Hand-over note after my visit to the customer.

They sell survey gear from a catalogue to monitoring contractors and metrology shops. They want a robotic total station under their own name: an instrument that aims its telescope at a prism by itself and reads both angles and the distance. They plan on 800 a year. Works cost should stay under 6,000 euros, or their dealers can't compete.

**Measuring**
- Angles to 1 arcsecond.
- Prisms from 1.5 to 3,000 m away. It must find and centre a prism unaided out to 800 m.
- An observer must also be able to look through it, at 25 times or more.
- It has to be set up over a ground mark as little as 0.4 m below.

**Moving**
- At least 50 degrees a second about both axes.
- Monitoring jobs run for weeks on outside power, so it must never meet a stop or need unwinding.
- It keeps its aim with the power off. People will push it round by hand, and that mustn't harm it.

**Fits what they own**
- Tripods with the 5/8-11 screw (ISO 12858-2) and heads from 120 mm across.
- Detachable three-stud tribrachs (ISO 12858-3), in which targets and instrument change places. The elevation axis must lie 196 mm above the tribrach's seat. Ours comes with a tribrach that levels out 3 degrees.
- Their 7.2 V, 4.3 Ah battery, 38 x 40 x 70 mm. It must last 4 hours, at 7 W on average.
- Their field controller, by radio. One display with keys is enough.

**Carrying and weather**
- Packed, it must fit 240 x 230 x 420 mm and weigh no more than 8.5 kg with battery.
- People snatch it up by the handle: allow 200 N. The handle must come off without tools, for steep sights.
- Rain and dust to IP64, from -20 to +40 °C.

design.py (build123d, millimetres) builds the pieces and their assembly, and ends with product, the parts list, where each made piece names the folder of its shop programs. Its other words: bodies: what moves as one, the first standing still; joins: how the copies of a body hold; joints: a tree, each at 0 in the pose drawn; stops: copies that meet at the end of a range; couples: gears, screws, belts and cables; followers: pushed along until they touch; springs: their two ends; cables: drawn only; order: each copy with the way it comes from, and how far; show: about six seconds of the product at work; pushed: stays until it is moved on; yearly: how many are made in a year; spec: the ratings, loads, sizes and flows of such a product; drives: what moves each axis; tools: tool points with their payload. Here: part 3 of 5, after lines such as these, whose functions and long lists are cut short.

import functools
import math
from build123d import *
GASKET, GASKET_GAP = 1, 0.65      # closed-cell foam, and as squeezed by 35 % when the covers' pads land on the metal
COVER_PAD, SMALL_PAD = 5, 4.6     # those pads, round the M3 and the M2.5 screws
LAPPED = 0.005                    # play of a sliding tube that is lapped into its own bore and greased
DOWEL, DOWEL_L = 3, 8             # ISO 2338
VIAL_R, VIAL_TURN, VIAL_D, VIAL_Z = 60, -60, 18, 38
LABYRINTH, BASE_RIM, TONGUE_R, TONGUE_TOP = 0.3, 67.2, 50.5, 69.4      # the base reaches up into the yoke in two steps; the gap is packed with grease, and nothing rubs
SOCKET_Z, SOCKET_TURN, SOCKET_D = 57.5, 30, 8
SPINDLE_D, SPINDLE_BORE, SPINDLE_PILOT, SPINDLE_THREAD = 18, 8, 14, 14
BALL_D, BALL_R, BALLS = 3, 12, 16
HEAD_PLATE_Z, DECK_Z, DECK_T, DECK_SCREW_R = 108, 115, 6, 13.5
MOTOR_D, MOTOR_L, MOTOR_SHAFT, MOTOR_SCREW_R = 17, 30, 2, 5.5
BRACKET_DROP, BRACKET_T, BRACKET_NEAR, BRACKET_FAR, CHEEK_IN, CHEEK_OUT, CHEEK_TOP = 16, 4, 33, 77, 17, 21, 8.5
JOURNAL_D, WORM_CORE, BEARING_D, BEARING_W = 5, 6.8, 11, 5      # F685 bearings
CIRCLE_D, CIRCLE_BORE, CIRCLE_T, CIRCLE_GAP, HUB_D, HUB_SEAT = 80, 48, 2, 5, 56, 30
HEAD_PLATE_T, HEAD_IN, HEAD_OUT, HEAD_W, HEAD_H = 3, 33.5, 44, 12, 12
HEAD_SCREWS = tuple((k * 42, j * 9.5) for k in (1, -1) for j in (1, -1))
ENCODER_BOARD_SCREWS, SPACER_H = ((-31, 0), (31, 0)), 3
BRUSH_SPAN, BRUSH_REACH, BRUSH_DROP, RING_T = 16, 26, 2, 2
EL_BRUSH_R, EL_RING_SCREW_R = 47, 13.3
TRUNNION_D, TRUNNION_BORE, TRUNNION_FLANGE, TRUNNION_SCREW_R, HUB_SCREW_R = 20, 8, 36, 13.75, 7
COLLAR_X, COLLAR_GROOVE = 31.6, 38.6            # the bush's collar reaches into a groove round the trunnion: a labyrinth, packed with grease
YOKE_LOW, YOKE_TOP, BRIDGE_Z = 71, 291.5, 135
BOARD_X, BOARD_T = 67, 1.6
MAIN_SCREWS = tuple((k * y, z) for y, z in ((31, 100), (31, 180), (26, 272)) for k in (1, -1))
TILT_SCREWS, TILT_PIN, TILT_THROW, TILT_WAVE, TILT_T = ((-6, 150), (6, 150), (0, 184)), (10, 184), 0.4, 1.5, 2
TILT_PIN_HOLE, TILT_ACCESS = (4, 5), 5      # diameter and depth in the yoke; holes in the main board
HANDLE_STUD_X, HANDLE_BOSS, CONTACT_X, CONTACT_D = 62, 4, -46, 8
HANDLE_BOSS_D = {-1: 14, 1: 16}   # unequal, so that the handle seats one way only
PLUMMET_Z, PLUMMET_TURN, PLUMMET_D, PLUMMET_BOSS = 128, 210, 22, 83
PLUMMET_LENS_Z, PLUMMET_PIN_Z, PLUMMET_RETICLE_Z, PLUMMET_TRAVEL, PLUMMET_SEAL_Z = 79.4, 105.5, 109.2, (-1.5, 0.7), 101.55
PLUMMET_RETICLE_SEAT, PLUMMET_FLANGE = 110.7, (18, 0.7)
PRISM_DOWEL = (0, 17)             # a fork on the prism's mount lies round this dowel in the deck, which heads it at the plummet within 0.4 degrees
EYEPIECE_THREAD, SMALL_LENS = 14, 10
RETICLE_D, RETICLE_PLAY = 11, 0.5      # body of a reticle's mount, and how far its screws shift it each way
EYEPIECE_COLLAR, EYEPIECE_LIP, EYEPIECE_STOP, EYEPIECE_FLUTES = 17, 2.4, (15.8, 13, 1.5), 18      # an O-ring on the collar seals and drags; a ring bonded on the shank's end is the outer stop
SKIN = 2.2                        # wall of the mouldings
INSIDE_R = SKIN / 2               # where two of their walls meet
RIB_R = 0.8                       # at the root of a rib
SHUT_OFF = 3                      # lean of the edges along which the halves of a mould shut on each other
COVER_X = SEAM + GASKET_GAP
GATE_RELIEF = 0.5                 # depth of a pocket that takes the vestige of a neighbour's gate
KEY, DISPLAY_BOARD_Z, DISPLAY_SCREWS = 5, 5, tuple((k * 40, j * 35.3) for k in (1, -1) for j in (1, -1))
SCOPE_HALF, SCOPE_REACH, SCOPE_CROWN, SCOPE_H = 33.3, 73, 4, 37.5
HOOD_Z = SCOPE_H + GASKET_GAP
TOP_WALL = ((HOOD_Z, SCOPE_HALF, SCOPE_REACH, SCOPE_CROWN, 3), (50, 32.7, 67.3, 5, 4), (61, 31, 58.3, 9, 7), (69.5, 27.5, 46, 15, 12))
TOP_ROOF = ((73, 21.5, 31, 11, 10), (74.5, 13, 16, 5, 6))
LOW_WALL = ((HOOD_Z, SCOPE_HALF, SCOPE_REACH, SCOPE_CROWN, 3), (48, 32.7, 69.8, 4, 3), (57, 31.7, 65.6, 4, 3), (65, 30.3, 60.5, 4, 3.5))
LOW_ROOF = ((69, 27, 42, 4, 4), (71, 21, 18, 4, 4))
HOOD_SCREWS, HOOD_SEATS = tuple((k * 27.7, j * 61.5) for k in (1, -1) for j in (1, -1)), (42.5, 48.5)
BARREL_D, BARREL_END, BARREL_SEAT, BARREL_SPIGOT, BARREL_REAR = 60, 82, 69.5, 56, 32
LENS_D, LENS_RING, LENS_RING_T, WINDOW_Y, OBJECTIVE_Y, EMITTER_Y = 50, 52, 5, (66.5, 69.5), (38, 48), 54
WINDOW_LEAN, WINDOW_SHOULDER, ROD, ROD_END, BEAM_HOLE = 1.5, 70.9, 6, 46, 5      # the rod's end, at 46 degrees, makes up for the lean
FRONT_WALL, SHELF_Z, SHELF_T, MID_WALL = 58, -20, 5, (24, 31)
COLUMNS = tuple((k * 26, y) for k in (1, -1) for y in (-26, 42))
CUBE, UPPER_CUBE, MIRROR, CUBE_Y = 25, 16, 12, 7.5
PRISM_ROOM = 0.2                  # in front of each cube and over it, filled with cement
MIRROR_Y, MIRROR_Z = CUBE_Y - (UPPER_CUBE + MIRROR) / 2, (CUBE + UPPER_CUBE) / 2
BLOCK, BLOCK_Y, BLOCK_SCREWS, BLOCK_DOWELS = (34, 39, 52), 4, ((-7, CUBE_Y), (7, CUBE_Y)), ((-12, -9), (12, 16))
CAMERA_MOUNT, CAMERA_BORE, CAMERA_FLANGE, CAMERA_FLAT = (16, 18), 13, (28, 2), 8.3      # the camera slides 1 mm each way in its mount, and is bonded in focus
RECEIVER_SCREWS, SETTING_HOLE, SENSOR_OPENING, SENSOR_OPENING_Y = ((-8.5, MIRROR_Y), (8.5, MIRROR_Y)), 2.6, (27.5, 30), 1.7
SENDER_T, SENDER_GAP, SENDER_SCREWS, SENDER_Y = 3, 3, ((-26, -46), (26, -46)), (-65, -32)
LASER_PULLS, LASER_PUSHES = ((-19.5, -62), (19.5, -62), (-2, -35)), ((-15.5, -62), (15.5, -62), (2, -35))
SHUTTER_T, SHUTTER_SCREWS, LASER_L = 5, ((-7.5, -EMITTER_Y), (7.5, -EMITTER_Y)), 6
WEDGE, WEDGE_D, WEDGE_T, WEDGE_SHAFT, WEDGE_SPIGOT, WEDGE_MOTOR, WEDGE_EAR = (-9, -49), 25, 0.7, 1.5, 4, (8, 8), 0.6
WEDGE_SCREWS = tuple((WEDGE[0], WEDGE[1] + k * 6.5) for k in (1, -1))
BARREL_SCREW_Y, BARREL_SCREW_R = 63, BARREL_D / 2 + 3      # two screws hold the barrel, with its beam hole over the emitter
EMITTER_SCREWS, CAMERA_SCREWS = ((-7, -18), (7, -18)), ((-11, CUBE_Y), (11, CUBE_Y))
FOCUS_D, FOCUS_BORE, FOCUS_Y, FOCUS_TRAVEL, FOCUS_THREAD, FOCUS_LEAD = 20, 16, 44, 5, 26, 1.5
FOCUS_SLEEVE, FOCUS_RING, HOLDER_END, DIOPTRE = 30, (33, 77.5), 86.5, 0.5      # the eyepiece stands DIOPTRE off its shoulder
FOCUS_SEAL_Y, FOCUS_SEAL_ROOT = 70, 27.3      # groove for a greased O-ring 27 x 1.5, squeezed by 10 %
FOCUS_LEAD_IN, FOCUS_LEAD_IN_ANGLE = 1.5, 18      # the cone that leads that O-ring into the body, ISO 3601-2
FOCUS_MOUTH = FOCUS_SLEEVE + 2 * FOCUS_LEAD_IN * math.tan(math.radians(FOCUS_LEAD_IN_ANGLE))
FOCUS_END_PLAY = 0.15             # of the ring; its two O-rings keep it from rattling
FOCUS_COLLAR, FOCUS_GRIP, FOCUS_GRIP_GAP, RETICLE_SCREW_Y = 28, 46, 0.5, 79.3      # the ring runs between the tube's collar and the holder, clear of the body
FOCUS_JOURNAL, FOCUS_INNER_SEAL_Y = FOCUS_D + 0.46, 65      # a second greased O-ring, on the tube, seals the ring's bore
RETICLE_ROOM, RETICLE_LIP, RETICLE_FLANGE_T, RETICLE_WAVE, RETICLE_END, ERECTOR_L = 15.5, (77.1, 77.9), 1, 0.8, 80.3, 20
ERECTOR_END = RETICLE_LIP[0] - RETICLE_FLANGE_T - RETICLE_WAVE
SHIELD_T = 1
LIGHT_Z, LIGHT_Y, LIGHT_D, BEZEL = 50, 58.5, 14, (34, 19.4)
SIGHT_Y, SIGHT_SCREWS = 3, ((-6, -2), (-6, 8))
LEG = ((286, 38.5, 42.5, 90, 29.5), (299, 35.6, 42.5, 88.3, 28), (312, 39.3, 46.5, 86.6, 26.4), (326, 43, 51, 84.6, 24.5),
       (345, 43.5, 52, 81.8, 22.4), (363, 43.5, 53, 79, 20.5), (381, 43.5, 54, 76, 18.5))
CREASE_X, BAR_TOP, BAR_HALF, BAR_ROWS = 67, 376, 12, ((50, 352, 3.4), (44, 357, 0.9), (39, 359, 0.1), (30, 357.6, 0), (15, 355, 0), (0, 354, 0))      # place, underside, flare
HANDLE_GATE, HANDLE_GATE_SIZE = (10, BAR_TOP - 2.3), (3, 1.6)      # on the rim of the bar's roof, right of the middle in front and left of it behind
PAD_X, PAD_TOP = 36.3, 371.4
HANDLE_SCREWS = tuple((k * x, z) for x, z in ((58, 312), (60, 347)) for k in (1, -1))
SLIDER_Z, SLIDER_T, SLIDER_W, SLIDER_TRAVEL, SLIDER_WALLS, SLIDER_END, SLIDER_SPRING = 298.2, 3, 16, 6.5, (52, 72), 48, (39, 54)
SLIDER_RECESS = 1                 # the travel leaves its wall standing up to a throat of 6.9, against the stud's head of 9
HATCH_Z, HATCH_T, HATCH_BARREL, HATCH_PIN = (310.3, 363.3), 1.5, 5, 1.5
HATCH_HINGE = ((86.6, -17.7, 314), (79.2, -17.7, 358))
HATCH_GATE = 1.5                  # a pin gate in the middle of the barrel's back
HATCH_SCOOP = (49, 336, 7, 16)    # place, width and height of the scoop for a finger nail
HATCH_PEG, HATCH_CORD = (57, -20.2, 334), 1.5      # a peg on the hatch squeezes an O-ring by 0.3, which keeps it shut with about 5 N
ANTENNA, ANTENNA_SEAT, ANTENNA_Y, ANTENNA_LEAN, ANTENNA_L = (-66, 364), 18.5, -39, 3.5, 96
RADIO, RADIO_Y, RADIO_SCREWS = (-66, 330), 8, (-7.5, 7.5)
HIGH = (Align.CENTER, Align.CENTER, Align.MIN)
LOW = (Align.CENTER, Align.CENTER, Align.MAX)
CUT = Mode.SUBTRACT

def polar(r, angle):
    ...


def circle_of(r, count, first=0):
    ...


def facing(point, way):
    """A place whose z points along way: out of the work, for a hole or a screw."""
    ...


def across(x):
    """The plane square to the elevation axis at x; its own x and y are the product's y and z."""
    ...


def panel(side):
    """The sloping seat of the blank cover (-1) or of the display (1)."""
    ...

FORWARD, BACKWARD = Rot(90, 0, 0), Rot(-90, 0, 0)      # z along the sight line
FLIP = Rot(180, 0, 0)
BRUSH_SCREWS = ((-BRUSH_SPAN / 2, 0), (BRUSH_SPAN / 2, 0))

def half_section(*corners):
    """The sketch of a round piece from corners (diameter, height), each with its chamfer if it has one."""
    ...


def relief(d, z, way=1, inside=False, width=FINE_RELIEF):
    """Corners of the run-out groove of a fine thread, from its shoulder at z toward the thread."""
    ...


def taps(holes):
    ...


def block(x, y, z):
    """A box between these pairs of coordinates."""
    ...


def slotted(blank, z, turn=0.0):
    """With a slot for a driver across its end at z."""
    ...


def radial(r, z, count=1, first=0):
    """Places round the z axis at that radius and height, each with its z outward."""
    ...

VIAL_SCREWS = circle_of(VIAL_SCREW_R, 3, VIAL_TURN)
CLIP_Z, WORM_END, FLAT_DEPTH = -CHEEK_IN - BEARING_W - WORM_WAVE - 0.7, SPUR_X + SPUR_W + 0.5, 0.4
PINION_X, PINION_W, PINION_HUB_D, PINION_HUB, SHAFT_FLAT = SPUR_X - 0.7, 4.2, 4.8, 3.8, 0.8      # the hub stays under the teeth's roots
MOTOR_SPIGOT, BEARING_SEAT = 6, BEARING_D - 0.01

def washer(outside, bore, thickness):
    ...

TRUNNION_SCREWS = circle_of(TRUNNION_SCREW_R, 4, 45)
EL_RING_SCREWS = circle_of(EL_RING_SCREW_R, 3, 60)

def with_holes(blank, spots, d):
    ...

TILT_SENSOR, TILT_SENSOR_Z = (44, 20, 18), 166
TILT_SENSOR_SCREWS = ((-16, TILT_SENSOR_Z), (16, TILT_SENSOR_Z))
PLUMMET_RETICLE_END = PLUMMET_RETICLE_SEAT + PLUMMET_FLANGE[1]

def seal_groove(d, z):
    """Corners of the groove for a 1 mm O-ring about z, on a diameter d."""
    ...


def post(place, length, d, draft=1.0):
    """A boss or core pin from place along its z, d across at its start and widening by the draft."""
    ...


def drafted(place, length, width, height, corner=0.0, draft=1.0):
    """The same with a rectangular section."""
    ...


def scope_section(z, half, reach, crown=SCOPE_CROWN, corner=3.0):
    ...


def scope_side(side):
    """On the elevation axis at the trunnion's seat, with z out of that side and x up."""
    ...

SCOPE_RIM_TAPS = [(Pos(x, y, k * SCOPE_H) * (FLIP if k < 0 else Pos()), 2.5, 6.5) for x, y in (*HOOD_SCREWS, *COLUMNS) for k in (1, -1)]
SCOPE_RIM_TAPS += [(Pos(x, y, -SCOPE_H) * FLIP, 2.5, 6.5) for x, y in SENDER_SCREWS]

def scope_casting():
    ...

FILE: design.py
def make_telescope_body():
    with BuildPart() as body:
        add(scope_casting())
        Box(100, 200, 2 * SCOPE_H, mode=Mode.INTERSECT)
        with Locations(FORWARD):
            with Locations((0, 0, BARREL_SEAT)):
                Cylinder(BARREL_D / 2 + 0.25, 10, align=HIGH, mode=CUT)
            with Locations((0, 0, FRONT_WALL - 2)):
                Cylinder(BARREL_SPIGOT / 2, 20, align=HIGH, mode=CUT)
        with Locations(BACKWARD):
            with Locations((0, 0, MID_WALL[1])):
                Cylinder(FOCUS_SLEEVE / 2, 50, align=HIGH, mode=CUT)
            with Locations((0, 0, SCOPE_REACH - FOCUS_GRIP_GAP)):
                Cylinder(FOCUS_GRIP / 2, 2, align=HIGH, mode=CUT)
                Cone(FOCUS_SLEEVE / 2, FOCUS_MOUTH / 2, FOCUS_LEAD_IN, align=LOW, mode=CUT)
            with Locations((0, 0, MID_WALL[0] - 1)):
                Cylinder(FOCUS_D / 2, 9, align=HIGH, mode=CUT)
        for side in (1, -1):
            with Locations(scope_side(side)):
                Cylinder(TRUNNION_FLANGE / 2, 5, align=HIGH, mode=CUT)
                Cylinder(TRUNNION_BORE / 2, 9, align=LOW, mode=CUT)
                with Locations(*TRUNNION_SCREWS):
                    Cylinder(1.5, 9, align=LOW, mode=CUT)
            with Locations(facing((side * (COLLAR_X - LABYRINTH), 0, 0), (side, 0, 0))):
                Cylinder(COLLAR_GROOVE / 2, 5, align=HIGH, mode=CUT)
        with Locations((0, -BARREL_SCREW_Y, 0)):
            Cylinder(1.6, 2 * SCOPE_H, mode=CUT)
        add(block((-17, 17), (-16, 22), (SHELF_Z, SHELF_Z + 1)), mode=CUT)
        with Locations((0, 0, SHELF_Z)):
            with Locations(*BLOCK_DOWELS):
                Cylinder(DOWEL / 2 - 0.01, SHELF_T, align=LOW, mode=CUT)
            with Locations(*BLOCK_SCREWS):
                Cylinder(1.7, SHELF_T, align=LOW, mode=CUT)
            with Locations(*EMITTER_SCREWS):
                Cylinder(1.25, SHELF_T, align=LOW, mode=CUT)
        add(taps(SCOPE_RIM_TAPS), mode=CUT)
    return body.part


@functools.cache
def hood_body(wall, roof, inset=0.0):
    """A telescope cover as a solid, drawn in by inset: a leaning wall, a crease and a shallow roof."""
    rows = []
    for k, (z, half, reach, crown, corner) in enumerate(wall[:-1]):
        (z0, _, y0, *_), (z1, _, y1, *_) = wall[max(k - 1, 0)], wall[k + 1]
        lean, past = (y0 - y1) / (z1 - z0), (k == 0 and inset > 0)
        rows.append((z - past, half - inset, reach + lean * past - inset * math.hypot(1, lean), crown, corner - 0.6 * inset))
    z, half, reach, crown, corner = wall[-1]
    crease = (z - inset, half - 0.6 * inset, reach - 0.6 * inset, crown, corner - 0.6 * inset)
    with BuildPart() as body:
        loft([scope_section(*row) for row in (*rows, crease)])
        loft([scope_section(*row) for row in (crease, *[(z - inset, half - inset / 4, *rest) for z, half, *rest in roof])])
    return body.part


def screw_pockets(z, width, draft):
    """Slots round the four corner screws, open to the cover's ends, from z up."""
    return [drafted(Pos(x, y + math.copysign(8, y), z), 40, width, 16 + width, width / 2 - 0.05, draft) for x, y in HOOD_SCREWS]


def hood(wall, roof, seat, bosses=()):
    with BuildPart() as cover:
        add(hood_body(wall, roof))
        add(hood_body(wall, roof, 2).cut(*screw_pockets(HOOD_Z - 2, 8, 0.6), *bosses), mode=CUT)
        add(screw_pockets(seat, 4.9, 0.6), mode=CUT)
        add([post(Pos(x, y, SCOPE_H), GASKET_GAP + 0.1, SMALL_PAD, 5) for x, y in HOOD_SCREWS])
        add([post(Pos(x, y, seat) * FLIP, seat - SCOPE_H, 2.8, 0.6) for x, y in HOOD_SCREWS], mode=CUT)
    return cover.part


SIGHT_Z = TOP_ROOF[-1][0]


def light_window():
    return drafted(FORWARD * Pos(0, LIGHT_Z, 50), 30, 25.4, 17.6, 5, 0.6)


def make_top_cover():
    bosses = [post(Pos(x, y, SIGHT_Z - 7), 6, 4.8) for x, y in SIGHT_SCREWS]
    with BuildPart() as cover:
        add(hood(TOP_WALL, TOP_ROOF, HOOD_SEATS[0], bosses))
        add([light_window(), *[post(Pos(x, y, SIGHT_Z - 5.6), 6, 1.7, 0.5) for x, y in SIGHT_SCREWS]], mode=CUT)
    return cover.part


def make_bottom_cover():
    with BuildPart() as cover:
        add(hood(LOW_WALL, LOW_ROOF, HOOD_SEATS[1]))
    return cover.part


def make_telescope_gasket():
    with BuildPart() as gasket:
        with BuildSketch():
            add(scope_section(0, SCOPE_HALF - 0.1, SCOPE_REACH - 0.1))
            RectangleRounded(2 * SCOPE_HALF - 6.4, 2 * FRONT_WALL - 2, 3, mode=CUT)
            RectangleRounded(46, 2 * FRONT_WALL + 18, 4, mode=CUT)
            with Locations(*HOOD_SCREWS):
                Circle(SMALL_PAD / 2 + 0.15, mode=CUT)
        extrude(amount=GASKET)
    return gasket.part


def funnel(more, mouth):
    """From the bezel's sloping face in to the round window of the target light."""
    lean = 33
    with BuildPart() as solid:
        with BuildSketch(Plane((0, -mouth, LIGHT_Z), x_dir=(1, 0, 0), z_dir=(0, *polar(1, 180 - lean)))):
            RectangleRounded(22.6 + more, 18.2 + more, 4.5 + more / 2)
        with BuildSketch(Plane.XZ.offset(LIGHT_Y)):
            with Locations((0, LIGHT_Z)):
                size = LIGHT_D - 1 + 1.6 * more
                RectangleRounded(size, size, size / 2 - 0.3)
        loft(ruled=True)
    return solid.part


def make_bezel():
    (w, h), bow = BEZEL, 1.2
    with BuildPart() as bezel:
        with BuildSketch(Plane.XZ.offset(50)) as outline:
            with BuildLine():
                for k in (1, -1):
                    ThreePointArc((-w / 2 + 0.6, LIGHT_Z + k * (h / 2 - bow)), (0, LIGHT_Z + k * (h / 2 + 0.4)), (w / 2 - 0.6, LIGHT_Z + k * (h / 2 - bow)))
                    ThreePointArc((k * (w / 2 - 0.6), LIGHT_Z + bow - h / 2), (k * w / 2, LIGHT_Z), (k * (w / 2 - 0.6), LIGHT_Z + h / 2 - bow))
            make_face()
            fillet(outline.vertices(), 2.5)
        extrude(amount=30, dir=(0, -1, 0))
        add(hood_body(TOP_WALL, TOP_ROOF, -0.05), mode=CUT)
        add(funnel(2.2, 68.6))
        add(hood_body(TOP_WALL, TOP_ROOF, -1.4), mode=Mode.INTERSECT)
        add(post(FORWARD * Pos(0, LIGHT_Z, LIGHT_Y - 6), 6, LIGHT_D + 2.2, 1))      # socket for the lamp
        add([funnel(0, 70.2), post(FORWARD * Pos(0, LIGHT_Z, LIGHT_Y - 6), 6, LIGHT_D + 0.25, -0.6)], mode=CUT)
    return bezel.part


SIGHT, SIGHT_BORE, SIGHT_FOOT = (6, 18, 7), 3.4, 2

def make_peep_sight():
    w, length, h = SIGHT
    with BuildPart() as sight:
        for y, less in ((-length / 2, 0), (length / 2, 0.17)):
            with BuildSketch(Plane.XZ.offset(-y)):
                Polygon((-8.8 + less, less), (w / 2 - less, less), (w / 2 - less, h - less), (less - w / 2, h - less), (less - w / 2, SIGHT_FOOT + 0.2 - less), (less - 8.8, SIGHT_FOOT + 0.2 - less), align=None)
        loft(ruled=True)
        add(drafted(BACKWARD * Pos(0, -h / 2 - 0.3, -length / 2), length, SIGHT_BORE + 0.35, SIGHT_BORE + 0.35, draft=-0.5), mode=CUT)
        with Locations(*[(x, y - SIGHT_Y) for x, y in SIGHT_SCREWS]):
            Cylinder(1.2, 6, mode=CUT)
    return sight.part


def barrel_blank():
    back, lens = OBJECTIVE_Y
    with BuildPart() as barrel:
        revolve(half_section((LENS_RING, BARREL_REAR, 0.3), (BARREL_SPIGOT - 1.2, BARREL_REAR, 0.3), (BARREL_SPIGOT - 1.2, FRONT_WALL - 0.6), (BARREL_SPIGOT - 0.03, FRONT_WALL), (BARREL_SPIGOT - 0.03, BARREL_SEAT),
                             (BARREL_D, BARREL_SEAT, 0.3), (BARREL_D, BARREL_END - 3, 0.3), (BARREL_D - 1.2, BARREL_END - 3), (BARREL_D - 1.2, BARREL_END, 0.4), (55.5, BARREL_END, 0.3), (55.5, BARREL_END - 2.5), (54, BARREL_END - 2.5, 0.3),
                             (54, BARREL_END - 6), (LENS_RING, BARREL_END - 6, 0.3), *relief(LENS_RING, WINDOW_SHOULDER, 1, inside=True)[::-1],
                             (LENS_D - 3, WINDOW_SHOULDER), (LENS_D - 3, lens), (LENS_D + 0.05, lens), (LENS_D + 0.05, back + 0.3), *relief(LENS_RING, back + 0.3, -1, inside=True)))
    return barrel.part


BARREL_HOLES = radial(BARREL_SPIGOT / 2, BARREL_SCREW_Y, 2, 90)
WINDOW_SEAT, WINDOW_POCKET = Location((0, 0, WINDOW_Y[0]), (WINDOW_LEAN, 0, 0)), LENS_D + 0.1      # the window is bonded in; the ring in front of it seats on the barrel


def make_objective_barrel():
    with BuildPart() as barrel:
        add(barrel_blank())
        with Locations(facing((0, 0, EMITTER_Y), (0, -1, 0))):      # both beams come in here
            Cylinder(BEAM_HOLE / 2, BARREL_D, align=HIGH, mode=CUT)
        with Locations(WINDOW_SEAT):
            Cylinder(WINDOW_POCKET / 2, 6, align=HIGH, mode=CUT)
        with Locations(*BARREL_HOLES):
            Cylinder(1.5, 6, align=LOW, mode=CUT)
    return barrel.part


def lens_ring_blank():
    with BuildPart() as ring:
        revolve(half_section((LENS_D - 3, 0), (LENS_D - 0.4, 0), (LENS_D - 0.4, 0.6), (LENS_RING, 0.6, 0.4), (LENS_RING, LENS_RING_T, 0.4), (LENS_D - 1.6, LENS_RING_T, 0.3), (LENS_D - 3, 2)))
    return ring.part


def make_lens_ring():
    return slotted(lens_ring_blank(), LENS_RING_T)


# pockets that locate the prisms on their floor and their rear and lower walls, each run on into the one before and the last into the mouth, with relieved corners: y, z, width, height, floor; beam holes: mouth, way in, diameter, depth
BLOCK_TOP, BLOCK_FRONT, BLOCK_CORNER, BLOCK_MOUTH = SHELF_Z + BLOCK[2], BLOCK_Y - BLOCK[1] / 2, 3.3, (31, 11)
PRISMS = ((CUBE_Y, 0, CUBE), (CUBE_Y, MIRROR_Z, UPPER_CUBE), (MIRROR_Y, MIRROR_Z, MIRROR))
BLOCK_POCKETS = [(y + (dy - PRISM_ROOM) / 2, z + (PRISM_ROOM - dz) / 2, size + PRISM_ROOM + dy, size + PRISM_ROOM + dz, -size / 2) for (y, z, size), (dy, dz) in zip(PRISMS, ((0, 0), (0, 4), (4, 8)))]
BLOCK_RELIEF, RELIEVED = 5, (((1, 1), (-1, 1), (-1, -1), (1, -1)), ((1, 1), (-1, 1)), ((-1, 1),))
BLOCK_RELIEFS = [(y + j * (width / 2 - 1.2), z + k * (height / 2 - 1.2), floor) for (y, z, width, height, floor), corners in zip(BLOCK_POCKETS, RELIEVED) for j, k in corners]
BLOCK_BEAMS = (((0, BLOCK_FRONT + BLOCK[1], 0), (0, -1, 0), 17, 4), ((0, CUBE_Y, BLOCK_TOP), (0, 0, -1), CAMERA_BORE, 4), ((0, MIRROR_Y, BLOCK_TOP), (0, 0, -1), 8.2, 6))
BLOCK_TAPS = [*[(Pos(x, y, SHELF_Z) * FLIP, 3, 8.6) for x, y in BLOCK_SCREWS], *[(Pos(x, y, BLOCK_TOP), 2, 6.4 if x > 0 else 3.6) for x, y in (*CAMERA_SCREWS, *RECEIVER_SCREWS)]]
DOWEL_DEPTH = DOWEL_L - SHELF_T + 0.5


def make_optical_block():
    with BuildPart() as optics:
        with Locations((0, BLOCK_Y, SHELF_Z)):
            Box(*BLOCK, align=HIGH)
        for y, z, width, height, floor in BLOCK_POCKETS:
            with BuildSketch(across(floor)):
                with Locations((y, z)):
                    RectangleRounded(width, height, BLOCK_CORNER)
            extrude(amount=BLOCK[0], mode=CUT)
        with Locations(*[facing((floor, y, z), (1, 0, 0)) for y, z, floor in BLOCK_RELIEFS]):
            Cylinder(BLOCK_RELIEF / 2, BLOCK[0], align=HIGH, mode=CUT)
        with Locations(*[(x, y, SHELF_Z) for x, y in BLOCK_DOWELS]):
            Cylinder(DOWEL / 2 + 0.01, DOWEL_DEPTH, align=HIGH, mode=CUT)
            Cylinder(DOWEL / 2 - 0.05, DOWEL_DEPTH + 0.6, align=HIGH, mode=CUT)
        for mouth, way, d, depth in (((0, BLOCK_FRONT, 0), (0, 1, 0), *BLOCK_MOUTH), *BLOCK_BEAMS):
            with Locations(facing(mouth, way)):
                Cylinder(d / 2, depth, align=HIGH, mode=CUT)
        add(taps(BLOCK_TAPS), mode=CUT)
    return optics.part


def camera_mount_blank():
    (d, height), (flange, thickness) = CAMERA_MOUNT, CAMERA_FLANGE
    with BuildPart() as mount:
        revolve(half_section((CAMERA_BORE, 0), (flange, 0, 0.3), (flange, thickness, 0.3), (d, thickness), (d, height, 0.3), (CAMERA_BORE, height, 0.3)))
    return mount.part


def make_camera_mount():
    with BuildPart() as mount:      # its flat clears the receiver
        add(with_holes(camera_mount_blank(), [(x, 0) for x, _ in CAMERA_SCREWS], SETTING_HOLE))
        add(block((-20, 20), (-20, -CAMERA_FLAT), (0, CAMERA_FLANGE[1])), mode=CUT)
    return mount.part


def sender_plate(side, holes):
    """A plate of the sender from the corners of one side, with the beam's hole and others (places, diameter)."""
    (front, rear), half = SENDER_Y, LASER_PULLS[1][0] + 3
    corners = [(half, front), *side, (6, rear)]
    with BuildPart() as plate:
        with BuildSketch() as outline:
            Polygon(*corners, *[(-x, y) for x, y in corners[::-1]], align=None)
            fillet(outline.vertices(), 1.5)
            for spots, d in (([(0, -EMITTER_Y)], BEAM_HOLE), *holes):
                with Locations(*spots):
                    Circle(d / 2, mode=CUT)
        extrude(amount=SENDER_T)
    return plate.part


def make_sender_plate():
    x, y = SENDER_SCREWS[1]
    return sender_plate([(LASER_PULLS[1][0] + 3, y - 6), (x + 3.5, y - 4), (x + 3.5, y + 4)], [(SENDER_SCREWS, 2.7), ([WEDGE], WEDGE_SPIGOT + 0.1), ([*LASER_PULLS, *WEDGE_SCREWS], 2)])


def make_laser_plate():
    return sender_plate([(LASER_PULLS[1][0] + 3, -EMITTER_Y)], [(LASER_PULLS, 2.4), ([*LASER_PUSHES, *SHUTTER_SCREWS], 2)])


FOCUS_PIN, FOCUS_NUT_L, FOCUS_CELL_L, FOCUS_TUBE_END, FOCUS_LENS = 2, 7, 12, HOLDER_END - 3.5, 12
HOLDER_START = FOCUS_RING[1] + 0.03      # the holder is seated on the tube's end and clears the focus ring
FOCUS_SHOULDER = HOLDER_START - (FOCUS_RING[1] - FOCUS_RING[0]) - FOCUS_END_PLAY


def focus_tube_blank():
    collar, journal, tail, lip = MID_WALL[1], FOCUS_JOURNAL, FOCUS_RING[1] - 0.2, RETICLE_D + 2 * RETICLE_PLAY
    with BuildPart() as tube:
        revolve(half_section((lip, MID_WALL[0]), (FOCUS_D, MID_WALL[0], 0.5), *relief(FOCUS_D, collar, -1)[::-1], (FOCUS_COLLAR, collar, 0.3), (FOCUS_COLLAR, FOCUS_SHOULDER, 0.3), (journal, FOCUS_SHOULDER),
                             *seal_groove(journal, FOCUS_INNER_SEAL_Y), (journal, tail), (FOCUS_D - 0.03, tail), (FOCUS_D - 0.03, FOCUS_TUBE_END, 0.5), (FOCUS_BORE, FOCUS_TUBE_END, 0.3),
                             (FOCUS_BORE, RETICLE_LIP[1]), (lip, RETICLE_LIP[1])))
    return tube.part


def make_focus_tube():
    with BuildPart() as tube:
        add(slotted(focus_tube_blank(), FOCUS_TUBE_END))
        revolve(half_section((0, MID_WALL[0]), (FOCUS_BORE + 0.6, MID_WALL[0]), (FOCUS_BORE, MID_WALL[0] + 0.3), (FOCUS_BORE, ERECTOR_END), (RETICLE_ROOM, ERECTOR_END),
                             (RETICLE_ROOM, RETICLE_LIP[0]), (0, RETICLE_LIP[0])), mode=CUT)
        with Locations(*radial(0, RETICLE_SCREW_Y, 4, 45)):
            Cylinder(1.2, FOCUS_D, align=HIGH, mode=CUT)
        with BuildSketch(Plane.YZ):      # keeps the focus lens from turning, and ends its travel
            with Locations((0, FOCUS_Y)):
                SlotCenterToCenter(2 * FOCUS_TRAVEL, FOCUS_PIN + 0.1, rotation=90)
        extrude(amount=FOCUS_D, mode=CUT)
    return tube.part


def cross_drilled(blank, d, z=0.0):
    with BuildPart() as piece:
        add(blank)
        with Locations(*radial(0, z)):
            Cylinder(d / 2, 20, align=HIGH, mode=CUT)
    return piece.part


def focus_cell_blank():
    with BuildPart() as cell:
        revolve(half_section((FOCUS_LENS + 0.1, -FOCUS_CELL_L / 2, 0.2), (FOCUS_BORE - LAPPED, -FOCUS_CELL_L / 2, 0.4), (FOCUS_BORE - LAPPED, FOCUS_CELL_L / 2, 0.4), (11, FOCUS_CELL_L / 2), (11, -3), (FOCUS_LENS + 0.1, -3)))
    return cell.part


def make_focus_cell():
    return cross_drilled(focus_cell_blank(), FOCUS_PIN + 0.05)


def focus_nut_blank():
    with BuildPart() as nut:
        revolve(half_section((FOCUS_D + 0.5, -FOCUS_NUT_L / 2, 0.3), (FOCUS_THREAD, -FOCUS_NUT_L / 2, 0.9), (FOCUS_THREAD, FOCUS_NUT_L / 2, 0.9), (FOCUS_D + 0.5, FOCUS_NUT_L / 2, 0.3)))
    return nut.part


def make_focus_nut():
    return cross_drilled(focus_nut_blank(), FOCUS_PIN - 0.02)


FOCUS_THREAD_END = FOCUS_Y + FOCUS_TRAVEL + FOCUS_NUT_L / 2 + 1


def make_focus_ring():
    start, end = FOCUS_RING
    core = FOCUS_THREAD - FOCUS_LEAD
    groove = [(d, FOCUS_SEAL_Y + y) for d, y in ((FOCUS_SLEEVE - 0.1, -1), (FOCUS_SEAL_ROOT, -1), (FOCUS_SEAL_ROOT, 1), (FOCUS_SLEEVE - 0.1, 1))]
    with BuildPart() as ring:      # its grip is knurled
        revolve(half_section((FOCUS_THREAD, start, 0.2), (FOCUS_SLEEVE - 0.1, start, 0.5), *groove, (FOCUS_SLEEVE - 0.1, SCOPE_REACH), (FOCUS_GRIP, SCOPE_REACH, 0.6), (FOCUS_GRIP, end, 1),
                             (FOCUS_D + 0.5, end, 0.3), (FOCUS_D + 0.5, FOCUS_THREAD_END + 3.5, 0.6), (core, FOCUS_THREAD_END + 3.5), (core, FOCUS_THREAD_END), (FOCUS_THREAD, FOCUS_THREAD_END)))
    return ring.part


def eyepiece_holder_blank():
    start, floor, end = HOLDER_START, FOCUS_TUBE_END, HOLDER_END + DIOPTRE + EYEPIECE_LIP
    with BuildPart() as holder:
        revolve(half_section((FOCUS_D, start, 0.2), (28, start, 0.3), (28, floor), (21, end), (EYEPIECE_COLLAR + 0.05, end, 0.3), (EYEPIECE_COLLAR + 0.05, HOLDER_END), (EYEPIECE_THREAD, HOLDER_END),
                             (EYEPIECE_THREAD, floor), (FOCUS_D, floor)))
    return holder.part


def make_eyepiece_holder():
    """Four screws in it centre the reticle, which is turned upright on its seat before the holder is bonded on; sealant closes their threads."""
    with BuildPart() as holder:
        add(eyepiece_holder_blank())
        with Locations(*radial(0, RETICLE_SCREW_Y, 4, 45)):
            Cylinder(1, 20, align=HIGH, mode=CUT)
    return holder.part


SCOPE_BOARD, SCOPE_BOARD_Y = (59, 76), sum(y for _, y in COLUMNS) / 4


def make_ranging_shield():
    with BuildPart() as shield:
        with BuildSketch():
            with Locations((0, SCOPE_BOARD_Y)):
                RectangleRounded(*SCOPE_BOARD, 2)
            with Locations(*COLUMNS):
                Circle(1.45, mode=CUT)
            with Locations((0, SENSOR_OPENING_Y)):
                RectangleRounded(*SENSOR_OPENING, 3, mode=CUT)
        extrude(amount=SHIELD_T)
    return shield.part


# ---------------------------------------------------------------- handle: two shells that part at y = 0, both drawn on the front side
def leg_section(z, inner, facet, outer, depth, inset):
    back = bool(inset)
    with BuildSketch(Plane.XY.offset(z)) as sketch:
        Polygon((inner + inset, back), (inner + 0.6 + inset, -0.42 * depth + inset / 4), (facet + 0.7 * inset, inset - depth), (CREASE_X, inset - depth), (outer - 0.8 - inset, 3 + inset - depth), (outer - inset, back), align=None)
        fillet(sketch.vertices().filter_by(lambda v: v.Y < -1), max(2.5 - inset / 2, 0.6))
    return sketch.sketch


def leg_ends(y, inset):
    """A leg's foot and crowned top, seen from the front at y; both draw in away from the parting."""
    low, drop = YOKE_TOP + inset - y / 100, inset - y / 16
    with BuildSketch(Plane.XZ.offset(-y)) as sketch:
        with BuildLine():
            top = Spline(*[(x, z - drop) for x, z in ((30, 374.5), (43, 376.7), (55, 379.2), (67, 377.5), (95, 367))])
            Polyline(top @ 1, (95, low - 3.6), (COVER_X, low), (30, low), top @ 0)
        make_face()
        if inset:
            fillet(sketch.vertices().filter_by_position(Axis.X, COVER_X - 1, COVER_X + 1), 20)
    return sketch.sketch


@functools.cache
def leg_body(inset=0.0):
    with BuildPart() as leg:
        loft([leg_section(*row, inset) for row in LEG])
        loft([leg_ends(y, inset) for y in (2, -34)], ruled=True, mode=Mode.INTERSECT)
    return leg.part


@functools.cache
def leg_room():
    """The room in a leg, less the two walls that guide the lock slider, with round corners at its floor, its roof and those walls."""
    with BuildPart() as room:
        add(leg_body(SKIN))
        ends = room.faces().filter_by(lambda f: abs(f.normal_at().Z) > 0.8)
        rims = [edge for edge in ends.edges() if edge.center().Y < 0 and sum(edge in face.edges() for face in ends) == 1]
        fillet(rims, INSIDE_R)
        add([drafted(frontward(x, 2, 296), 34, 1.6, 16, draft=0.55) for x in SLIDER_WALLS], mode=CUT)
        fillet(room.edges(Select.NEW).filter_by(lambda e: e.center().Y < 0), RIB_R)
    return room.part


@functools.cache
def bar_body(inset=0.0):
    with BuildPart() as bar:
        for x, low, flare in (*[(-x, *rest) for x, *rest in BAR_ROWS], *BAR_ROWS[-2::-1]):
            with BuildSketch(across(x)) as section:
                back, top, foot = (inset > 0) * 1.0, BAR_TOP - inset, low + inset
                Polygon((back, top), (inset - BAR_HALF - flare, top - 0.7), (inset - BAR_HALF - flare + 1, foot + 0.9), (back, foot), align=None)
                fillet(section.vertices().filter_by(lambda v: v.X < -1), 5.5 - inset)
        loft()
    return bar.part


def both_legs(inset=0.0):
    return [leg_body(inset), leg_body(inset).mirror(Plane.YZ)]


def pad_field():
    with BuildPart() as field:
        with BuildSketch(Plane.XZ.offset(-2)) as outline:
            half = [(PAD_X - 2.3, 350), (PAD_X - 2.3, 360.5), (PAD_X, 363.6), (PAD_X, PAD_TOP)]
            Polygon(*half, *[(-x, z) for x, z in half[::-1]], align=None)
            fillet(outline.vertices().filter_by(lambda v: v.Y > 362), 5)
        extrude(amount=20, dir=(0, -1, 0))
    return field.part


def make_grip_pad():
    with BuildPart() as pad:
        add(bar_body(-0.3) & pad_field())
        add(bar_body(1), mode=CUT)
    return pad.part


def frontward(x, y, z):
    """A place on a handle shell, with its z away from the parting and its y up."""
    return Pos(x, y, z) * FORWARD


def spring_pads():
    """A pad at the inner side of each foot seats the lock slider's spring."""
    return [drafted(frontward(side * (SLIDER_SPRING[0] - 1.5), 2, SLIDER_Z), 27, 6.6, 6.6, draft=0.55) for side in (1, -1)]


def lock_openings():
    cuts = [Pos(CONTACT_X, 0, YOKE_TOP - 1) * Solid.make_cylinder(CONTACT_D / 2 + 0.05, 4.2)]
    for side in (1, -1):
        cuts.append(block((side * (SLIDER_WALLS[0] - 2), side * (SLIDER_WALLS[1] + 2)), (1, -SLIDER_W / 2 - 0.25), (SLIDER_Z - SLIDER_T / 2 - 0.05, SLIDER_Z + SLIDER_T / 2 + 0.25)))
        cuts.append(drafted(frontward(side * 88, 1, SLIDER_Z + 2), 10.3, 12, 13.7, draft=-SHUT_OFF))
        cuts.append(Pos(side * HANDLE_STUD_X, 0, YOKE_TOP - 1) * Solid.make_cylinder(HANDLE_BOSS_D[side] / 2 + 0.25, 4.2))
    return cuts


def gate_pocket(side):
    """In the rim of one shell, for the vestige of the other's gate."""
    (x, z), (width, height) = HANDLE_GATE, HANDLE_GATE_SIZE
    return drafted(frontward(side * x, 0, z - 0.5), GATE_RELIEF + 0.2, width + 2, height + 2, 0.5, -10)


def handle_shell(solid_inside, sunk_outside):
    """A shell with the bosses and pads that stand in its room, and the recesses in its outside."""
    with BuildPart(mode=Mode.PRIVATE) as room:
        add([leg_room(), leg_room().mirror(Plane.YZ), bar_body(SKIN + 1)])
        add([*spring_pads(), *solid_inside], mode=CUT)
    with BuildPart() as shell:
        add([*both_legs(), bar_body()])
        add(room.part, mode=CUT)
        add([pad_field() - bar_body(1), *lock_openings(), *sunk_outside], mode=CUT)
        for side in (1, -1):      # half a pocket for the spring
            with Locations(facing((side * SLIDER_SPRING[0], 0, SLIDER_Z), (side, 0, 0))):
                Cylinder(SLIDER_COIL[1] / 2 + 0.2, SLIDER_COIL[4], align=HIGH, mode=CUT)
        add(block((-100, 100), (0, 5), (280, 390)), mode=CUT)
    return shell.part


HINGE = Plane(HATCH_HINGE[0], x_dir=(0, -1, 0), z_dir=Vector(HATCH_HINGE[1]) - Vector(HATCH_HINGE[0]))      # its y points out of the leg
HINGE_L, HINGE_LUG = (Vector(HATCH_HINGE[1]) - Vector(HATCH_HINGE[0])).length, 7
HINGE_GAP = 0.8      # at each end of the hatch's barrel, where a squeezed O-ring gives friction
LUG_PAD = ((0, 1.1), (HATCH_HINGE[0][1], 0.9))      # a flat behind each lug lets the mould draw


def hatch_field(more):
    """What the hatch takes of the right leg's face, grown by more."""
    (low, top), gap, edge = HATCH_Z, 0.3 - more if more else HINGE_GAP, -HATCH_BARREL / 2 - (0.3 if more else 0.8)
    back = HATCH_HINGE[0][1] + (HATCH_BARREL / 2 + more if more else 0)
    with BuildPart() as field:
        with BuildSketch(Plane.XZ.offset(-back)) as outline:
            Polygon((53.5 - more, low - more), (100, low - more), (100, top + more), (50.3 - more, top + more), (49.3 - more, 340), (48.8 - more, 320.5 - more), (51.3 - more, 320 - more), align=None)
            fillet(outline.vertices().group_by(Axis.Y)[0].sort_by(Axis.X)[0], 3 + more)
        extrude(amount=25, dir=(0, -1, 0))
        for s in ((-20, gap), (HINGE_L - gap, HINGE_L + 20)):
            add(Location(HINGE) * block((-30, HATCH_BARREL / 2 + 0.4 if more else 30), (edge, 30), s), mode=CUT)
    return field.part


@functools.cache
def hatch_seat(depth):
    """What lies deeper than this under the right leg's face."""
    with BuildPart() as seat:
        loft([leg_section(z, inner - 8, facet - 8, *rest, depth) for z, inner, facet, *rest in LEG])
    return seat.part


def at_hinge(x, y, s):
    """A place in the hinge's frame, with its z away from the parting and its x along the hinge."""
    return Location(HINGE) * Pos(x, y, s) * Rot(0, 90, 0)


def hinge_pocket(more, length=HINGE_L - 0.6):
    r = HATCH_BARREL / 2 + more
    return drafted(at_hinge(-r, 10 - r, HINGE_L / 2), 20, length + 2 * more, 20, draft=0.7)


def lug_ends(start):
    """What lies between the two ends of the lug that begins at start along the hinge; they lean apart toward the parting."""
    back = HATCH_HINGE[0][1] - 1
    return drafted(at_hinge(back, 0, start + HINGE_LUG / 2), 25, HINGE_LUG - 2 * back * math.tan(math.radians(SHUT_OFF)), 18, draft=-SHUT_OFF)


def antenna_field(y, more, length):
    return drafted(frontward(ANTENNA[0], y, ANTENNA[1]), length, 20 + 2 * more, 17.5 + 2 * more, 4 + more)


def hatch_scoop(more):
    x, z, width, height = HATCH_SCOOP
    return drafted(frontward(x, more - 18, z), 10, width + 2 * more, height + 2 * more, width / 2 - 0.3 + more, 4)


def at_peg(y):
    """On the hatch's peg, y behind its O-ring, with z out of the leg."""
    return frontward(HATCH_PEG[0], HATCH_PEG[1] + y, HATCH_PEG[2])


@functools.cache
def handle_front_moulding():
    inside = [hatch_field(2.2) - hatch_seat(HATCH_T + 2.2), hinge_pocket(2.2), antenna_field(SKIN - ANTENNA_SEAT, 3, 8), *[post(frontward(x, 2, z), 32, 5.6, 0.6) for x, z in HANDLE_SCREWS]]
    outside = [hatch_field(0.3) - hatch_seat(HATCH_T + 0.2), hinge_pocket(0.3), antenna_field(-ANTENNA_SEAT, 0.2, 8), *[post(frontward(x, 1, z), 19, 2.45, -0.5) for x, z in HANDLE_SCREWS]]
    inside += [hatch_scoop(2), post(at_peg(3.6), 5, 7.4)]
    outside += [hatch_scoop(0), post(at_peg(HATCH_CORD / 2), 4, 2 + 2 * HATCH_CORD), post(at_peg(1.8), 2, 3.2), gate_pocket(-1)]
    outside += [hinge_pocket(0.3 + GATE_RELIEF, HATCH_GATE)]      # the vestige of the hatch's gate swings through it
    r, parting = HATCH_BARREL / 2, HATCH_HINGE[0][1]
    with BuildPart() as shell:
        add(handle_shell(inside, outside))
        for start in (-HINGE_LUG, HINGE_L):      # hinge lugs
            with BuildPart():
                with BuildSketch(HINGE.offset(start - 2)):
                    Circle(r)
                    Polygon((0, -r), *LUG_PAD, (parting, -r - 0.2), align=None)
                extrude(amount=HINGE_LUG + 4, dir=HINGE.z_dir)
                add(lug_ends(start), mode=Mode.INTERSECT)
                add([leg_body(SKIN / 2), *lock_openings()], mode=CUT)
        add(post(frontward(ANTENNA[0], -10, ANTENNA[1]), 12, 6.2, 0), mode=CUT)
    return shell.part


def make_handle_front():
    with BuildPart() as shell:
        add(handle_front_moulding())
        with Locations(HINGE.offset(HINGE_L / 2)):
            Cylinder(HATCH_PIN / 2 + 0.025, HINGE_L + 2 * HINGE_LUG + 2, mode=CUT)
    return shell.part


HANDLE_SCREW_Y = 2.5


def make_handle_rear():
    radio = [(RADIO[0] + x, RADIO[1]) for x in RADIO_SCREWS]
    inside = [*[post(frontward(x, 2, z), 32, 9, 0.6) for x, z in HANDLE_SCREWS], *[post(frontward(x, -RADIO_Y, z), 20, 4.6, 0.6) for x, z in radio]]
    outside = [*[hole for x, z in HANDLE_SCREWS for hole in (post(frontward(x, -HANDLE_SCREW_Y, z), 30, 5.9, 0.6), post(frontward(x, 1, z), 5, 3.2, 0))], *[post(frontward(x, -RADIO_Y, z), 12, 1.85, -0.5) for x, z in radio]]
    with BuildPart() as shell:
        add(handle_shell(inside, [*outside, gate_pocket(1)]).mirror(Plane.XZ))
    return shell.part


@functools.cache
def hatch_moulding():
    r = HATCH_BARREL / 2
    with BuildPart() as hatch:
        add(leg_body() & hatch_field(0))
        add(hatch_seat(HATCH_T), mode=CUT)
        add(Location(HINGE) * block((0, 10), (0.15 - r, r), (HINGE_GAP, HINGE_L - HINGE_GAP)) & leg_body(HATCH_T / 3))
        with Locations(HINGE.offset(HINGE_GAP)):
            Cylinder(r, HINGE_L - 2 * HINGE_GAP, align=HIGH)
        add([post(at_peg(0.6), 2.9, 2.6), post(at_peg(1.3), 0.7, 1.8, 30)])
    return hatch.part


def make_hatch():
    with BuildPart() as hatch:
        add(hatch_moulding())
        for start, way in ((HINGE_GAP, HIGH), (HINGE_L - HINGE_GAP, LOW)):
            with Locations(HINGE.offset(start)):
                Cylinder(HATCH_PIN / 2 + 0.05, 7, align=way, mode=CUT)
    return hatch.part


ANTENNA_PLATE_T = 2.5


def make_antenna_plate():
    with BuildPart() as plate:
        with BuildSketch():
            RectangleRounded(20, 17.5, 4)
        extrude(amount=ANTENNA_PLATE_T, taper=3)
        fillet(plate.edges().group_by(Axis.Z)[-1], 0.8)
        with Locations((0, 0, ANTENNA_PLATE_T)):
            Cone(7.2, 6.2, 1, align=HIGH)
        Cylinder(3.1, 10, mode=CUT)
    return plate.part


HANDLE_STUD_NECK, HANDLE_STUD_HEAD, HANDLE_STUD_LOW, HANDLE_STUD_TOP = 5, 9, YOKE_TOP + HANDLE_BOSS - 7, SLIDER_Z + 5.2


def make_lock_slider():
    """About the stud, x outward. Pushed in, its keyhole lets the stud's head through."""
    tail, shoulder = SLIDER_WALLS[0] - 0.93 - HANDLE_STUD_X, SLIDER_WALLS[1] + 0.93 + SLIDER_TRAVEL - HANDLE_STUD_X
    with BuildPart() as slider:
        with BuildSketch():
            with Locations((SLIDER_END - HANDLE_STUD_X, 0)):
                Rectangle(34, SLIDER_W, align=(Align.MIN, Align.CENTER))
                Rectangle(tail + HANDLE_STUD_X - SLIDER_END, SLIDER_W + 4, align=(Align.MIN, Align.CENTER))
                Rectangle(SLIDER_SPRING[1] - SLIDER_END, SLIDER_COIL[1] + 1, align=(Align.MIN, Align.CENTER), mode=CUT)
            with Locations((shoulder, 0)):
                Rectangle(3, SLIDER_W + 4, align=(Align.MIN, Align.CENTER))
            with Locations((SLIDER_TRAVEL / 2, 0)):
                SlotCenterToCenter(SLIDER_TRAVEL, HANDLE_STUD_NECK + 0.3, mode=CUT)
            with Locations((SLIDER_TRAVEL, 0)):
                Circle(HANDLE_STUD_HEAD / 2 + 0.3, mode=CUT)
        extrude(amount=SLIDER_T / 2, both=True)
        with Locations((SLIDER_TRAVEL, 0, -SLIDER_T / 2)):      # lead-in for the stud's head
            Cone(HANDLE_STUD_HEAD / 2 + 1.2, HANDLE_STUD_HEAD / 2 + 0.2, 1, align=HIGH, mode=CUT)
        with Locations((0, 0, SLIDER_T / 2)):      # when the instrument hangs, the head sinks in here and the slider can't be pushed
            Cylinder(HANDLE_STUD_HEAD / 2 + 0.15, SLIDER_RECESS, align=LOW, mode=CUT)
        with Locations(facing((SLIDER_SPRING[1] - HANDLE_STUD_X, 0, 0), (-1, 0, 0))):
            Cylinder(1.3, 2, align=HIGH)
        for way, height in ((Pos(23.5, 0), 8), (Pos(23.5, 0) * FLIP, 4)):      # the button
            add(drafted(way, height, 11, 18, 1.5, -1))
        add(drafted(Pos(23.5, 0, -4), 10, 7, 14, 1, -1), mode=CUT)
    return slider.part


def handle_stud_blank():
    seat, neck, head = YOKE_TOP + HANDLE_BOSS, SLIDER_Z - SLIDER_T / 2 - 0.3, SLIDER_Z + SLIDER_T / 2 + 0.2
    with BuildPart() as stud:
        revolve(half_section((0, HANDLE_STUD_LOW), (6, HANDLE_STUD_LOW, 0.6), (6, seat - 1.6), (4.5, seat - 1.6), (4.5, seat), (HANDLE_STUD_HEAD, seat), (HANDLE_STUD_HEAD, neck), (HANDLE_STUD_NECK, neck),
                             (HANDLE_STUD_NECK, head), (HANDLE_STUD_HEAD, head), (HANDLE_STUD_HEAD, HANDLE_STUD_TOP, 2), (0, HANDLE_STUD_TOP)))
    return stud.part


def make_handle_stud():
    return slotted(handle_stud_blank(), HANDLE_STUD_TOP)


# ---------------------------------------------------------------- circuit boards, bare, with the places of their plugs
MAIN_Z, PLUG_H = 184, 4.3
MAIN_BOARD = Location(Plane((-BOARD_X, 0, MAIN_Z), x_dir=(0, -1, 0), z_dir=(-1, 0, 0)))
MAIN_HOLES = [(-y, z - MAIN_Z) for y, z in MAIN_SCREWS]
MAIN_PLUGS = {"battery": (7, -83), "base": (12, -71), "azimuth heads": (16, -61), "azimuth motor": (-9, -82), "elevation motor": (-15, -73), "telescope": (-18, -64), "display": (-6, -55),
              "lower dial": (8, -34), "upper dial": (8, 6), "tilt": (-13, -16), "lower head": (-13, 12), "upper head": (0, 70), "handle": (-12, 80)}
ENCODER_BOARD = Pos(0, 0, HEAD_PLATE_Z + HEAD_PLATE_T + SPACER_H)
ENCODER_PLUGS = {"left head": (-36, -10), "right head": (36, -10), "main": (0, -39)}
DISPLAY_BOARD = Location(panel(1)) * Pos(0, 0, DISPLAY_BOARD_Z) * Rot(0, 180, 0)
DISPLAY_PLUGS, SCREEN_LEAD = {"main": (-24, 20), "screen": (20, -8)}, (20, -20)
RANGING_BOARD = Pos(0, 0, SCOPE_H + SHIELD_T + SPACER_H)
RANGING_PLUGS = {"slip ring": (17, 41), "pointing": (-16, 41), "receiver": (0, 41), "laser": (-16, -26), "light": (-6, -26), "shutter": (4, -26), "wedge": (15, -26)}
POINTING_BOARD = Pos(0, 0, -SCOPE_H) * Rot(0, 180, 0)
POINTING_PLUGS = {"ranging": (17, 39), "camera": (10, -22), "emitter": (-14, -22)}


def bare_board(outline, holes, d):
    with BuildPart() as board:
        with BuildSketch():
            add(outline)
            with Locations(*holes):
                Circle(d / 2, mode=CUT)
        extrude(amount=BOARD_T)
    return board.part


def make_main_board():
    with BuildSketch() as outline:
        Rectangle(48, 176)
        for x, y in MAIN_HOLES[::2]:
            with Locations((0, y)):
                RectangleRounded(2 * abs(x) + 6.6, 8 if y > 80 else 14, 2)
        with Locations(*[(-y, z - MAIN_Z) for y, z in (TILT_SCREWS[-1], TILT_PIN)]):
            Circle(TILT_ACCESS / 2, mode=CUT)
    return bare_board(outline.sketch, MAIN_HOLES, 2.7)


def make_encoder_board():
    with BuildSketch() as outline:
        Circle(46)
        Circle(28, mode=CUT)
        with Locations((0, 6)):
            Rectangle(100, 50, align=(Align.CENTER, Align.MIN), mode=CUT)
    return bare_board(outline.sketch, ENCODER_BOARD_SCREWS, 2.2)


def make_display_board():
    with BuildSketch() as outline:
        Rectangle(108, 57)
        Rectangle(88, 75.8)
        fillet(outline.vertices(), 1)
        with Locations(SCREEN_LEAD):
            SlotOverall(12, 3, mode=CUT)
    return bare_board(outline.sketch, DISPLAY_SCREWS, 2.4)


def scope_board(opening=False):
    with BuildSketch() as outline:
        with Locations((0, SCOPE_BOARD_Y)):
            RectangleRounded(*SCOPE_BOARD, 2)
        if opening:
            with Locations((0, SENSOR_OPENING_Y)):
                RectangleRounded(*SENSOR_OPENING, 3, mode=CUT)
    return bare_board(outline.sketch, COLUMNS, 2.7)


def make_ranging_board():
    return scope_board(opening=True)


def make_pointing_board():
    return scope_board()


# ---------------------------------------------------------------- bought parts
def turned(*corners):
    with BuildPart() as piece:
        revolve(half_section(*corners))
    return piece.part


def disc(d, low, high):
    return turned((0, low), (d, low), (d, high), (0, high))


@functools.cache
def cap_screw(size, length):
    head, key = {2: (3.8, 1.5), 2.5: (4.5, 2), 3: (5.5, 2.5), 4: (7, 3)}[size]      # ISO 4762
    with BuildPart() as screw:
        revolve(half_section((0, -length), (size, -length, 0.12 * size), (size, 0), (head, 0), (head, size, 0.1 * size), (0, size)))
        with BuildSketch(Plane.XY.offset(size)):
            RegularPolygon(key / 2, 6, major_radius=False)
        extrude(amount=-0.55 * size, mode=CUT)
    return screw.part


@functools.cache
def pan_screw(size, length):
    head, high, point = {2: (4, 1.6, 0.24), 2.5: (5, 2.1, 0.3), 2.2: (4.2, 1.8, 0.9), 2.9: (5.5, 2.4, 1.15)}[size]      # ISO 7045, and tapping screws
    with BuildPart() as screw:
        revolve(half_section((0, -length), (size - 2 * point, -length), (size, -length + (2 if point > 0.5 else 1) * point), (size, 0), (head, 0), (head, high, high / 2), (0, high)))
        with BuildSketch(Plane.XY.offset(high)):
            Rectangle(head / 2, 0.5)
            Rectangle(0.5, head / 2)
        extrude(amount=-high / 2, mode=CUT)
    return screw.part


@functools.cache
def set_screw(size, length):
    return turned((0, -length), (size, -length, 0.12 * size), (size, 0), (size / 2, 0), (size / 2, -1.1), (0, -1.1))      # ISO 4026


def wide_screw(size, length):
    head, high = {4: (12, 2.4), 5: (16, 2.7)}[size]      # DIN 921
    with BuildPart() as screw:
        revolve(half_section((0, -length), (size, -length, size / 10), (size, 0), (head, 0), (head, high, 0.8), (0, high)))
        add(block((-head, head), (-0.6, 0.6), (high / 2, 3)), mode=CUT)
    return screw.part


def o_ring(d, cord):
    """As it lies, with its cord's middle on the diameter d."""
    return Solid.make_torus(d / 2, cord / 2)


def make_plunger():
    return turned((0, 0), (1.8, 0, 0.4), (1.8, 1), (4, 1, 0.4), (4, 8.5), (2, 8.5), (2, 7.4), (0, 7.4))


def pin(d, length):
    return turned((0, 0), (d, 0, d / 10), (d, length, d / 10), (0, length))      # ISO 2338


def hex_nut(size, flats, high):
    with BuildPart() as nut:
        with BuildSketch():
            RegularPolygon(flats / 2, 6, major_radius=False)
            Circle(size / 2, mode=CUT)
        extrude(amount=high)
    return nut.part

def make_worm_clip():
    with BuildPart() as clip:      # DIN 6799, 4
        with BuildSketch():
            Circle(4.5)
            Circle(2, mode=CUT)
            Polygon((0, -1.67), (5, -2.2), (5, 2.2), (0, 1.67), align=None, mode=CUT)
        extrude(amount=0.7)
    return clip.part


def make_vial():
    with BuildPart() as vial:
        add(turned((0, 0), (VIAL_D, 0), (VIAL_D, 9, 0.5), (14, 9), (14, 8.4), (0, 8.4)))
        with Locations(*VIAL_SCREWS):
            Cylinder(1, 4.2, align=HIGH, mode=CUT)
    return vial.part


def make_base_socket():
    return turned((0, -12), (SOCKET_D, -12), (SOCKET_D, 0), (10, 0), (10, 6, 0.5), (6.5, 6), (6.5, 0), (0, 0))


def make_ball_cage():
    with BuildPart() as cage:
        revolve(half_section((SPINDLE_D + 0.2, 0.7), (29, 0.7), (29, BALL_D - 0.7), (SPINDLE_D + 0.2, BALL_D - 0.7)))
        with Locations(*[(x, y, BALL_D / 2) for x, y in circle_of(BALL_R, BALLS)]):
            Sphere(BALL_D / 2)
    return cage.part


BRUSH_WIRES = [BRUSH_REACH + k for k in (-3, -1, 1, 3)]


def slip_ring(outside, bore, screws, brush_r):
    with BuildPart() as ring:
        add(with_holes(washer(outside, bore, RING_T), screws, 2.2))
        for r in [brush_r - y - 1 for y in BRUSH_WIRES[:-1]]:      # gaps between the four tracks
            revolve(half_section((2 * r - 0.6, RING_T - 0.2), (2 * r + 0.6, RING_T - 0.2), (2 * r + 0.6, RING_T), (2 * r - 0.6, RING_T)), mode=CUT)
    return ring.part


def make_elevation_slip_ring():
    with BuildPart() as ring:
        add(slip_ring(52, 20, EL_RING_SCREWS, EL_BRUSH_R))
        add(block((10.5, 15), (-3, 3), (RING_T, RING_T + 2.9)))      # socket for the telescope's lead, whose plug passes the trunnion's bore
    return ring.part


def make_brush_block():
    with BuildPart() as brush:
        add(block((-11.5, 11.5), (-3.5, 3.5), (0, 4)))
        add(block((-4, 4), (0, BRUSH_WIRES[-1] + 1), (1.5, 4)))
        add([block((-2, 2), (y - 0.3, y + 0.3), (-BRUSH_DROP, 2)) for y in BRUSH_WIRES])
        with Locations(*BRUSH_SCREWS):
            Cylinder(1.4, 10, mode=CUT)
    return brush.part


def make_read_head():
    with BuildPart() as head:
        add(block((HEAD_IN, HEAD_OUT), (-HEAD_W / 2, HEAD_W / 2), (0, HEAD_H)))
        add(block((HEAD_OUT - 4.5, HEAD_OUT + 0.5), (-12, 12), (0, 3)))
        add(block((0, CIRCLE_D / 2 + 1), (-8, 8), (CIRCLE_GAP - 0.7, CIRCLE_GAP + CIRCLE_T + 0.7)), mode=CUT)
        with Locations(*HEAD_SCREWS[:2]):
            Cylinder(1.1, 10, mode=CUT)
    return head.part


def make_motor():
    with BuildPart() as motor:
        revolve(half_section((0, -MOTOR_L), (MOTOR_D, -MOTOR_L, 0.5), (MOTOR_D, 0, 0.3), (MOTOR_SPIGOT, 0), (MOTOR_SPIGOT, 1.5), (MOTOR_SHAFT + 0.04, 1.5), (MOTOR_SHAFT + 0.04, -1),
                             (12.1, -3.5), (12.1, -22), (MOTOR_SHAFT + 0.04, -22), (MOTOR_SHAFT + 0.04, -25), (0, -25)))
        with Locations((0, MOTOR_SCREW_R), (0, -MOTOR_SCREW_R)):
            Cylinder(1, 2.6, align=LOW, mode=CUT)
    return motor.part


def make_motor_rotor():
    with BuildPart() as rotor:
        revolve(half_section((0, -24.95), (MOTOR_SHAFT, -24.95), (MOTOR_SHAFT, -21.9), (11.6, -21.9), (11.6, -4), (MOTOR_SHAFT, -4), (MOTOR_SHAFT, WORM_END - CHEEK_IN, 0.2), (0, WORM_END - CHEEK_IN)))
        add(block((-2, -SHAFT_FLAT), (-2, 2), (6.5, 20)), mode=CUT)
    return rotor.part


def make_bearing_outer():
    return turned((6.94, 0), (BEARING_D, 0, 0.2), (BEARING_D, BEARING_W - 1), (12.5, BEARING_W - 1), (12.5, BEARING_W), (6.94, BEARING_W))


def make_bearing_inner():
    return washer(6.9, JOURNAL_D, BEARING_W)


def make_tilt_sensor():
    with BuildPart() as sensor:
        with BuildSketch():
            with Locations((0, TILT_SENSOR_Z)):
                RectangleRounded(*TILT_SENSOR[:2], 2)
        extrude(amount=TILT_SENSOR[2])
        with Locations(*TILT_SENSOR_SCREWS):
            Cylinder(1.25, 6, align=HIGH, mode=CUT)
    return sensor.part


def make_plummet_prism():
    top = DECK_Z + DECK_T - 0.5
    with BuildPart() as prism:
        add(turned((6, top - 3), (SPINDLE_BORE - 0.05, top - 3, 0.3), (SPINDLE_BORE - 0.05, top), (13, top), (13, PLUMMET_Z - 4), (6, PLUMMET_Z - 4)))
        with BuildSketch(Plane.XZ):
            Polygon((-4, PLUMMET_Z - 4), (4, PLUMMET_Z - 4), (4, PLUMMET_Z + 4), align=None)
        extrude(amount=4, both=True)
        with BuildSketch(Plane.XY.offset(top + 1).rotated((0, 0, -PLUMMET_TURN))):      # the fork
            with Locations((0, 5)):
                Rectangle(8, PRISM_DOWEL[1] - 2.5, align=(Align.CENTER, Align.MIN))
            with Locations((0, PRISM_DOWEL[1] + 2)):
                SlotCenterToCenter(5, DOWEL + 0.04, rotation=90, mode=CUT)
        extrude(amount=PLUMMET_Z - 5 - top)
    return prism.part


def make_plummet_reticle():
    start, flange = 2 * PLUMMET_RETICLE_Z - PLUMMET_RETICLE_SEAT + 0.3, PLUMMET_FLANGE[0]
    return turned((0, start), (RETICLE_D, start), (RETICLE_D, PLUMMET_RETICLE_SEAT), (flange, PLUMMET_RETICLE_SEAT), (flange, PLUMMET_RETICLE_END), (0, PLUMMET_RETICLE_END))


def make_reticle():
    start, flange = RETICLE_LIP[0] - RETICLE_FLANGE_T, RETICLE_ROOM - 2 * RETICLE_PLAY
    return turned((0, start), (flange, start), (flange, RETICLE_LIP[0]), (RETICLE_D, RETICLE_LIP[0]), (RETICLE_D, RETICLE_END), (0, RETICLE_END))
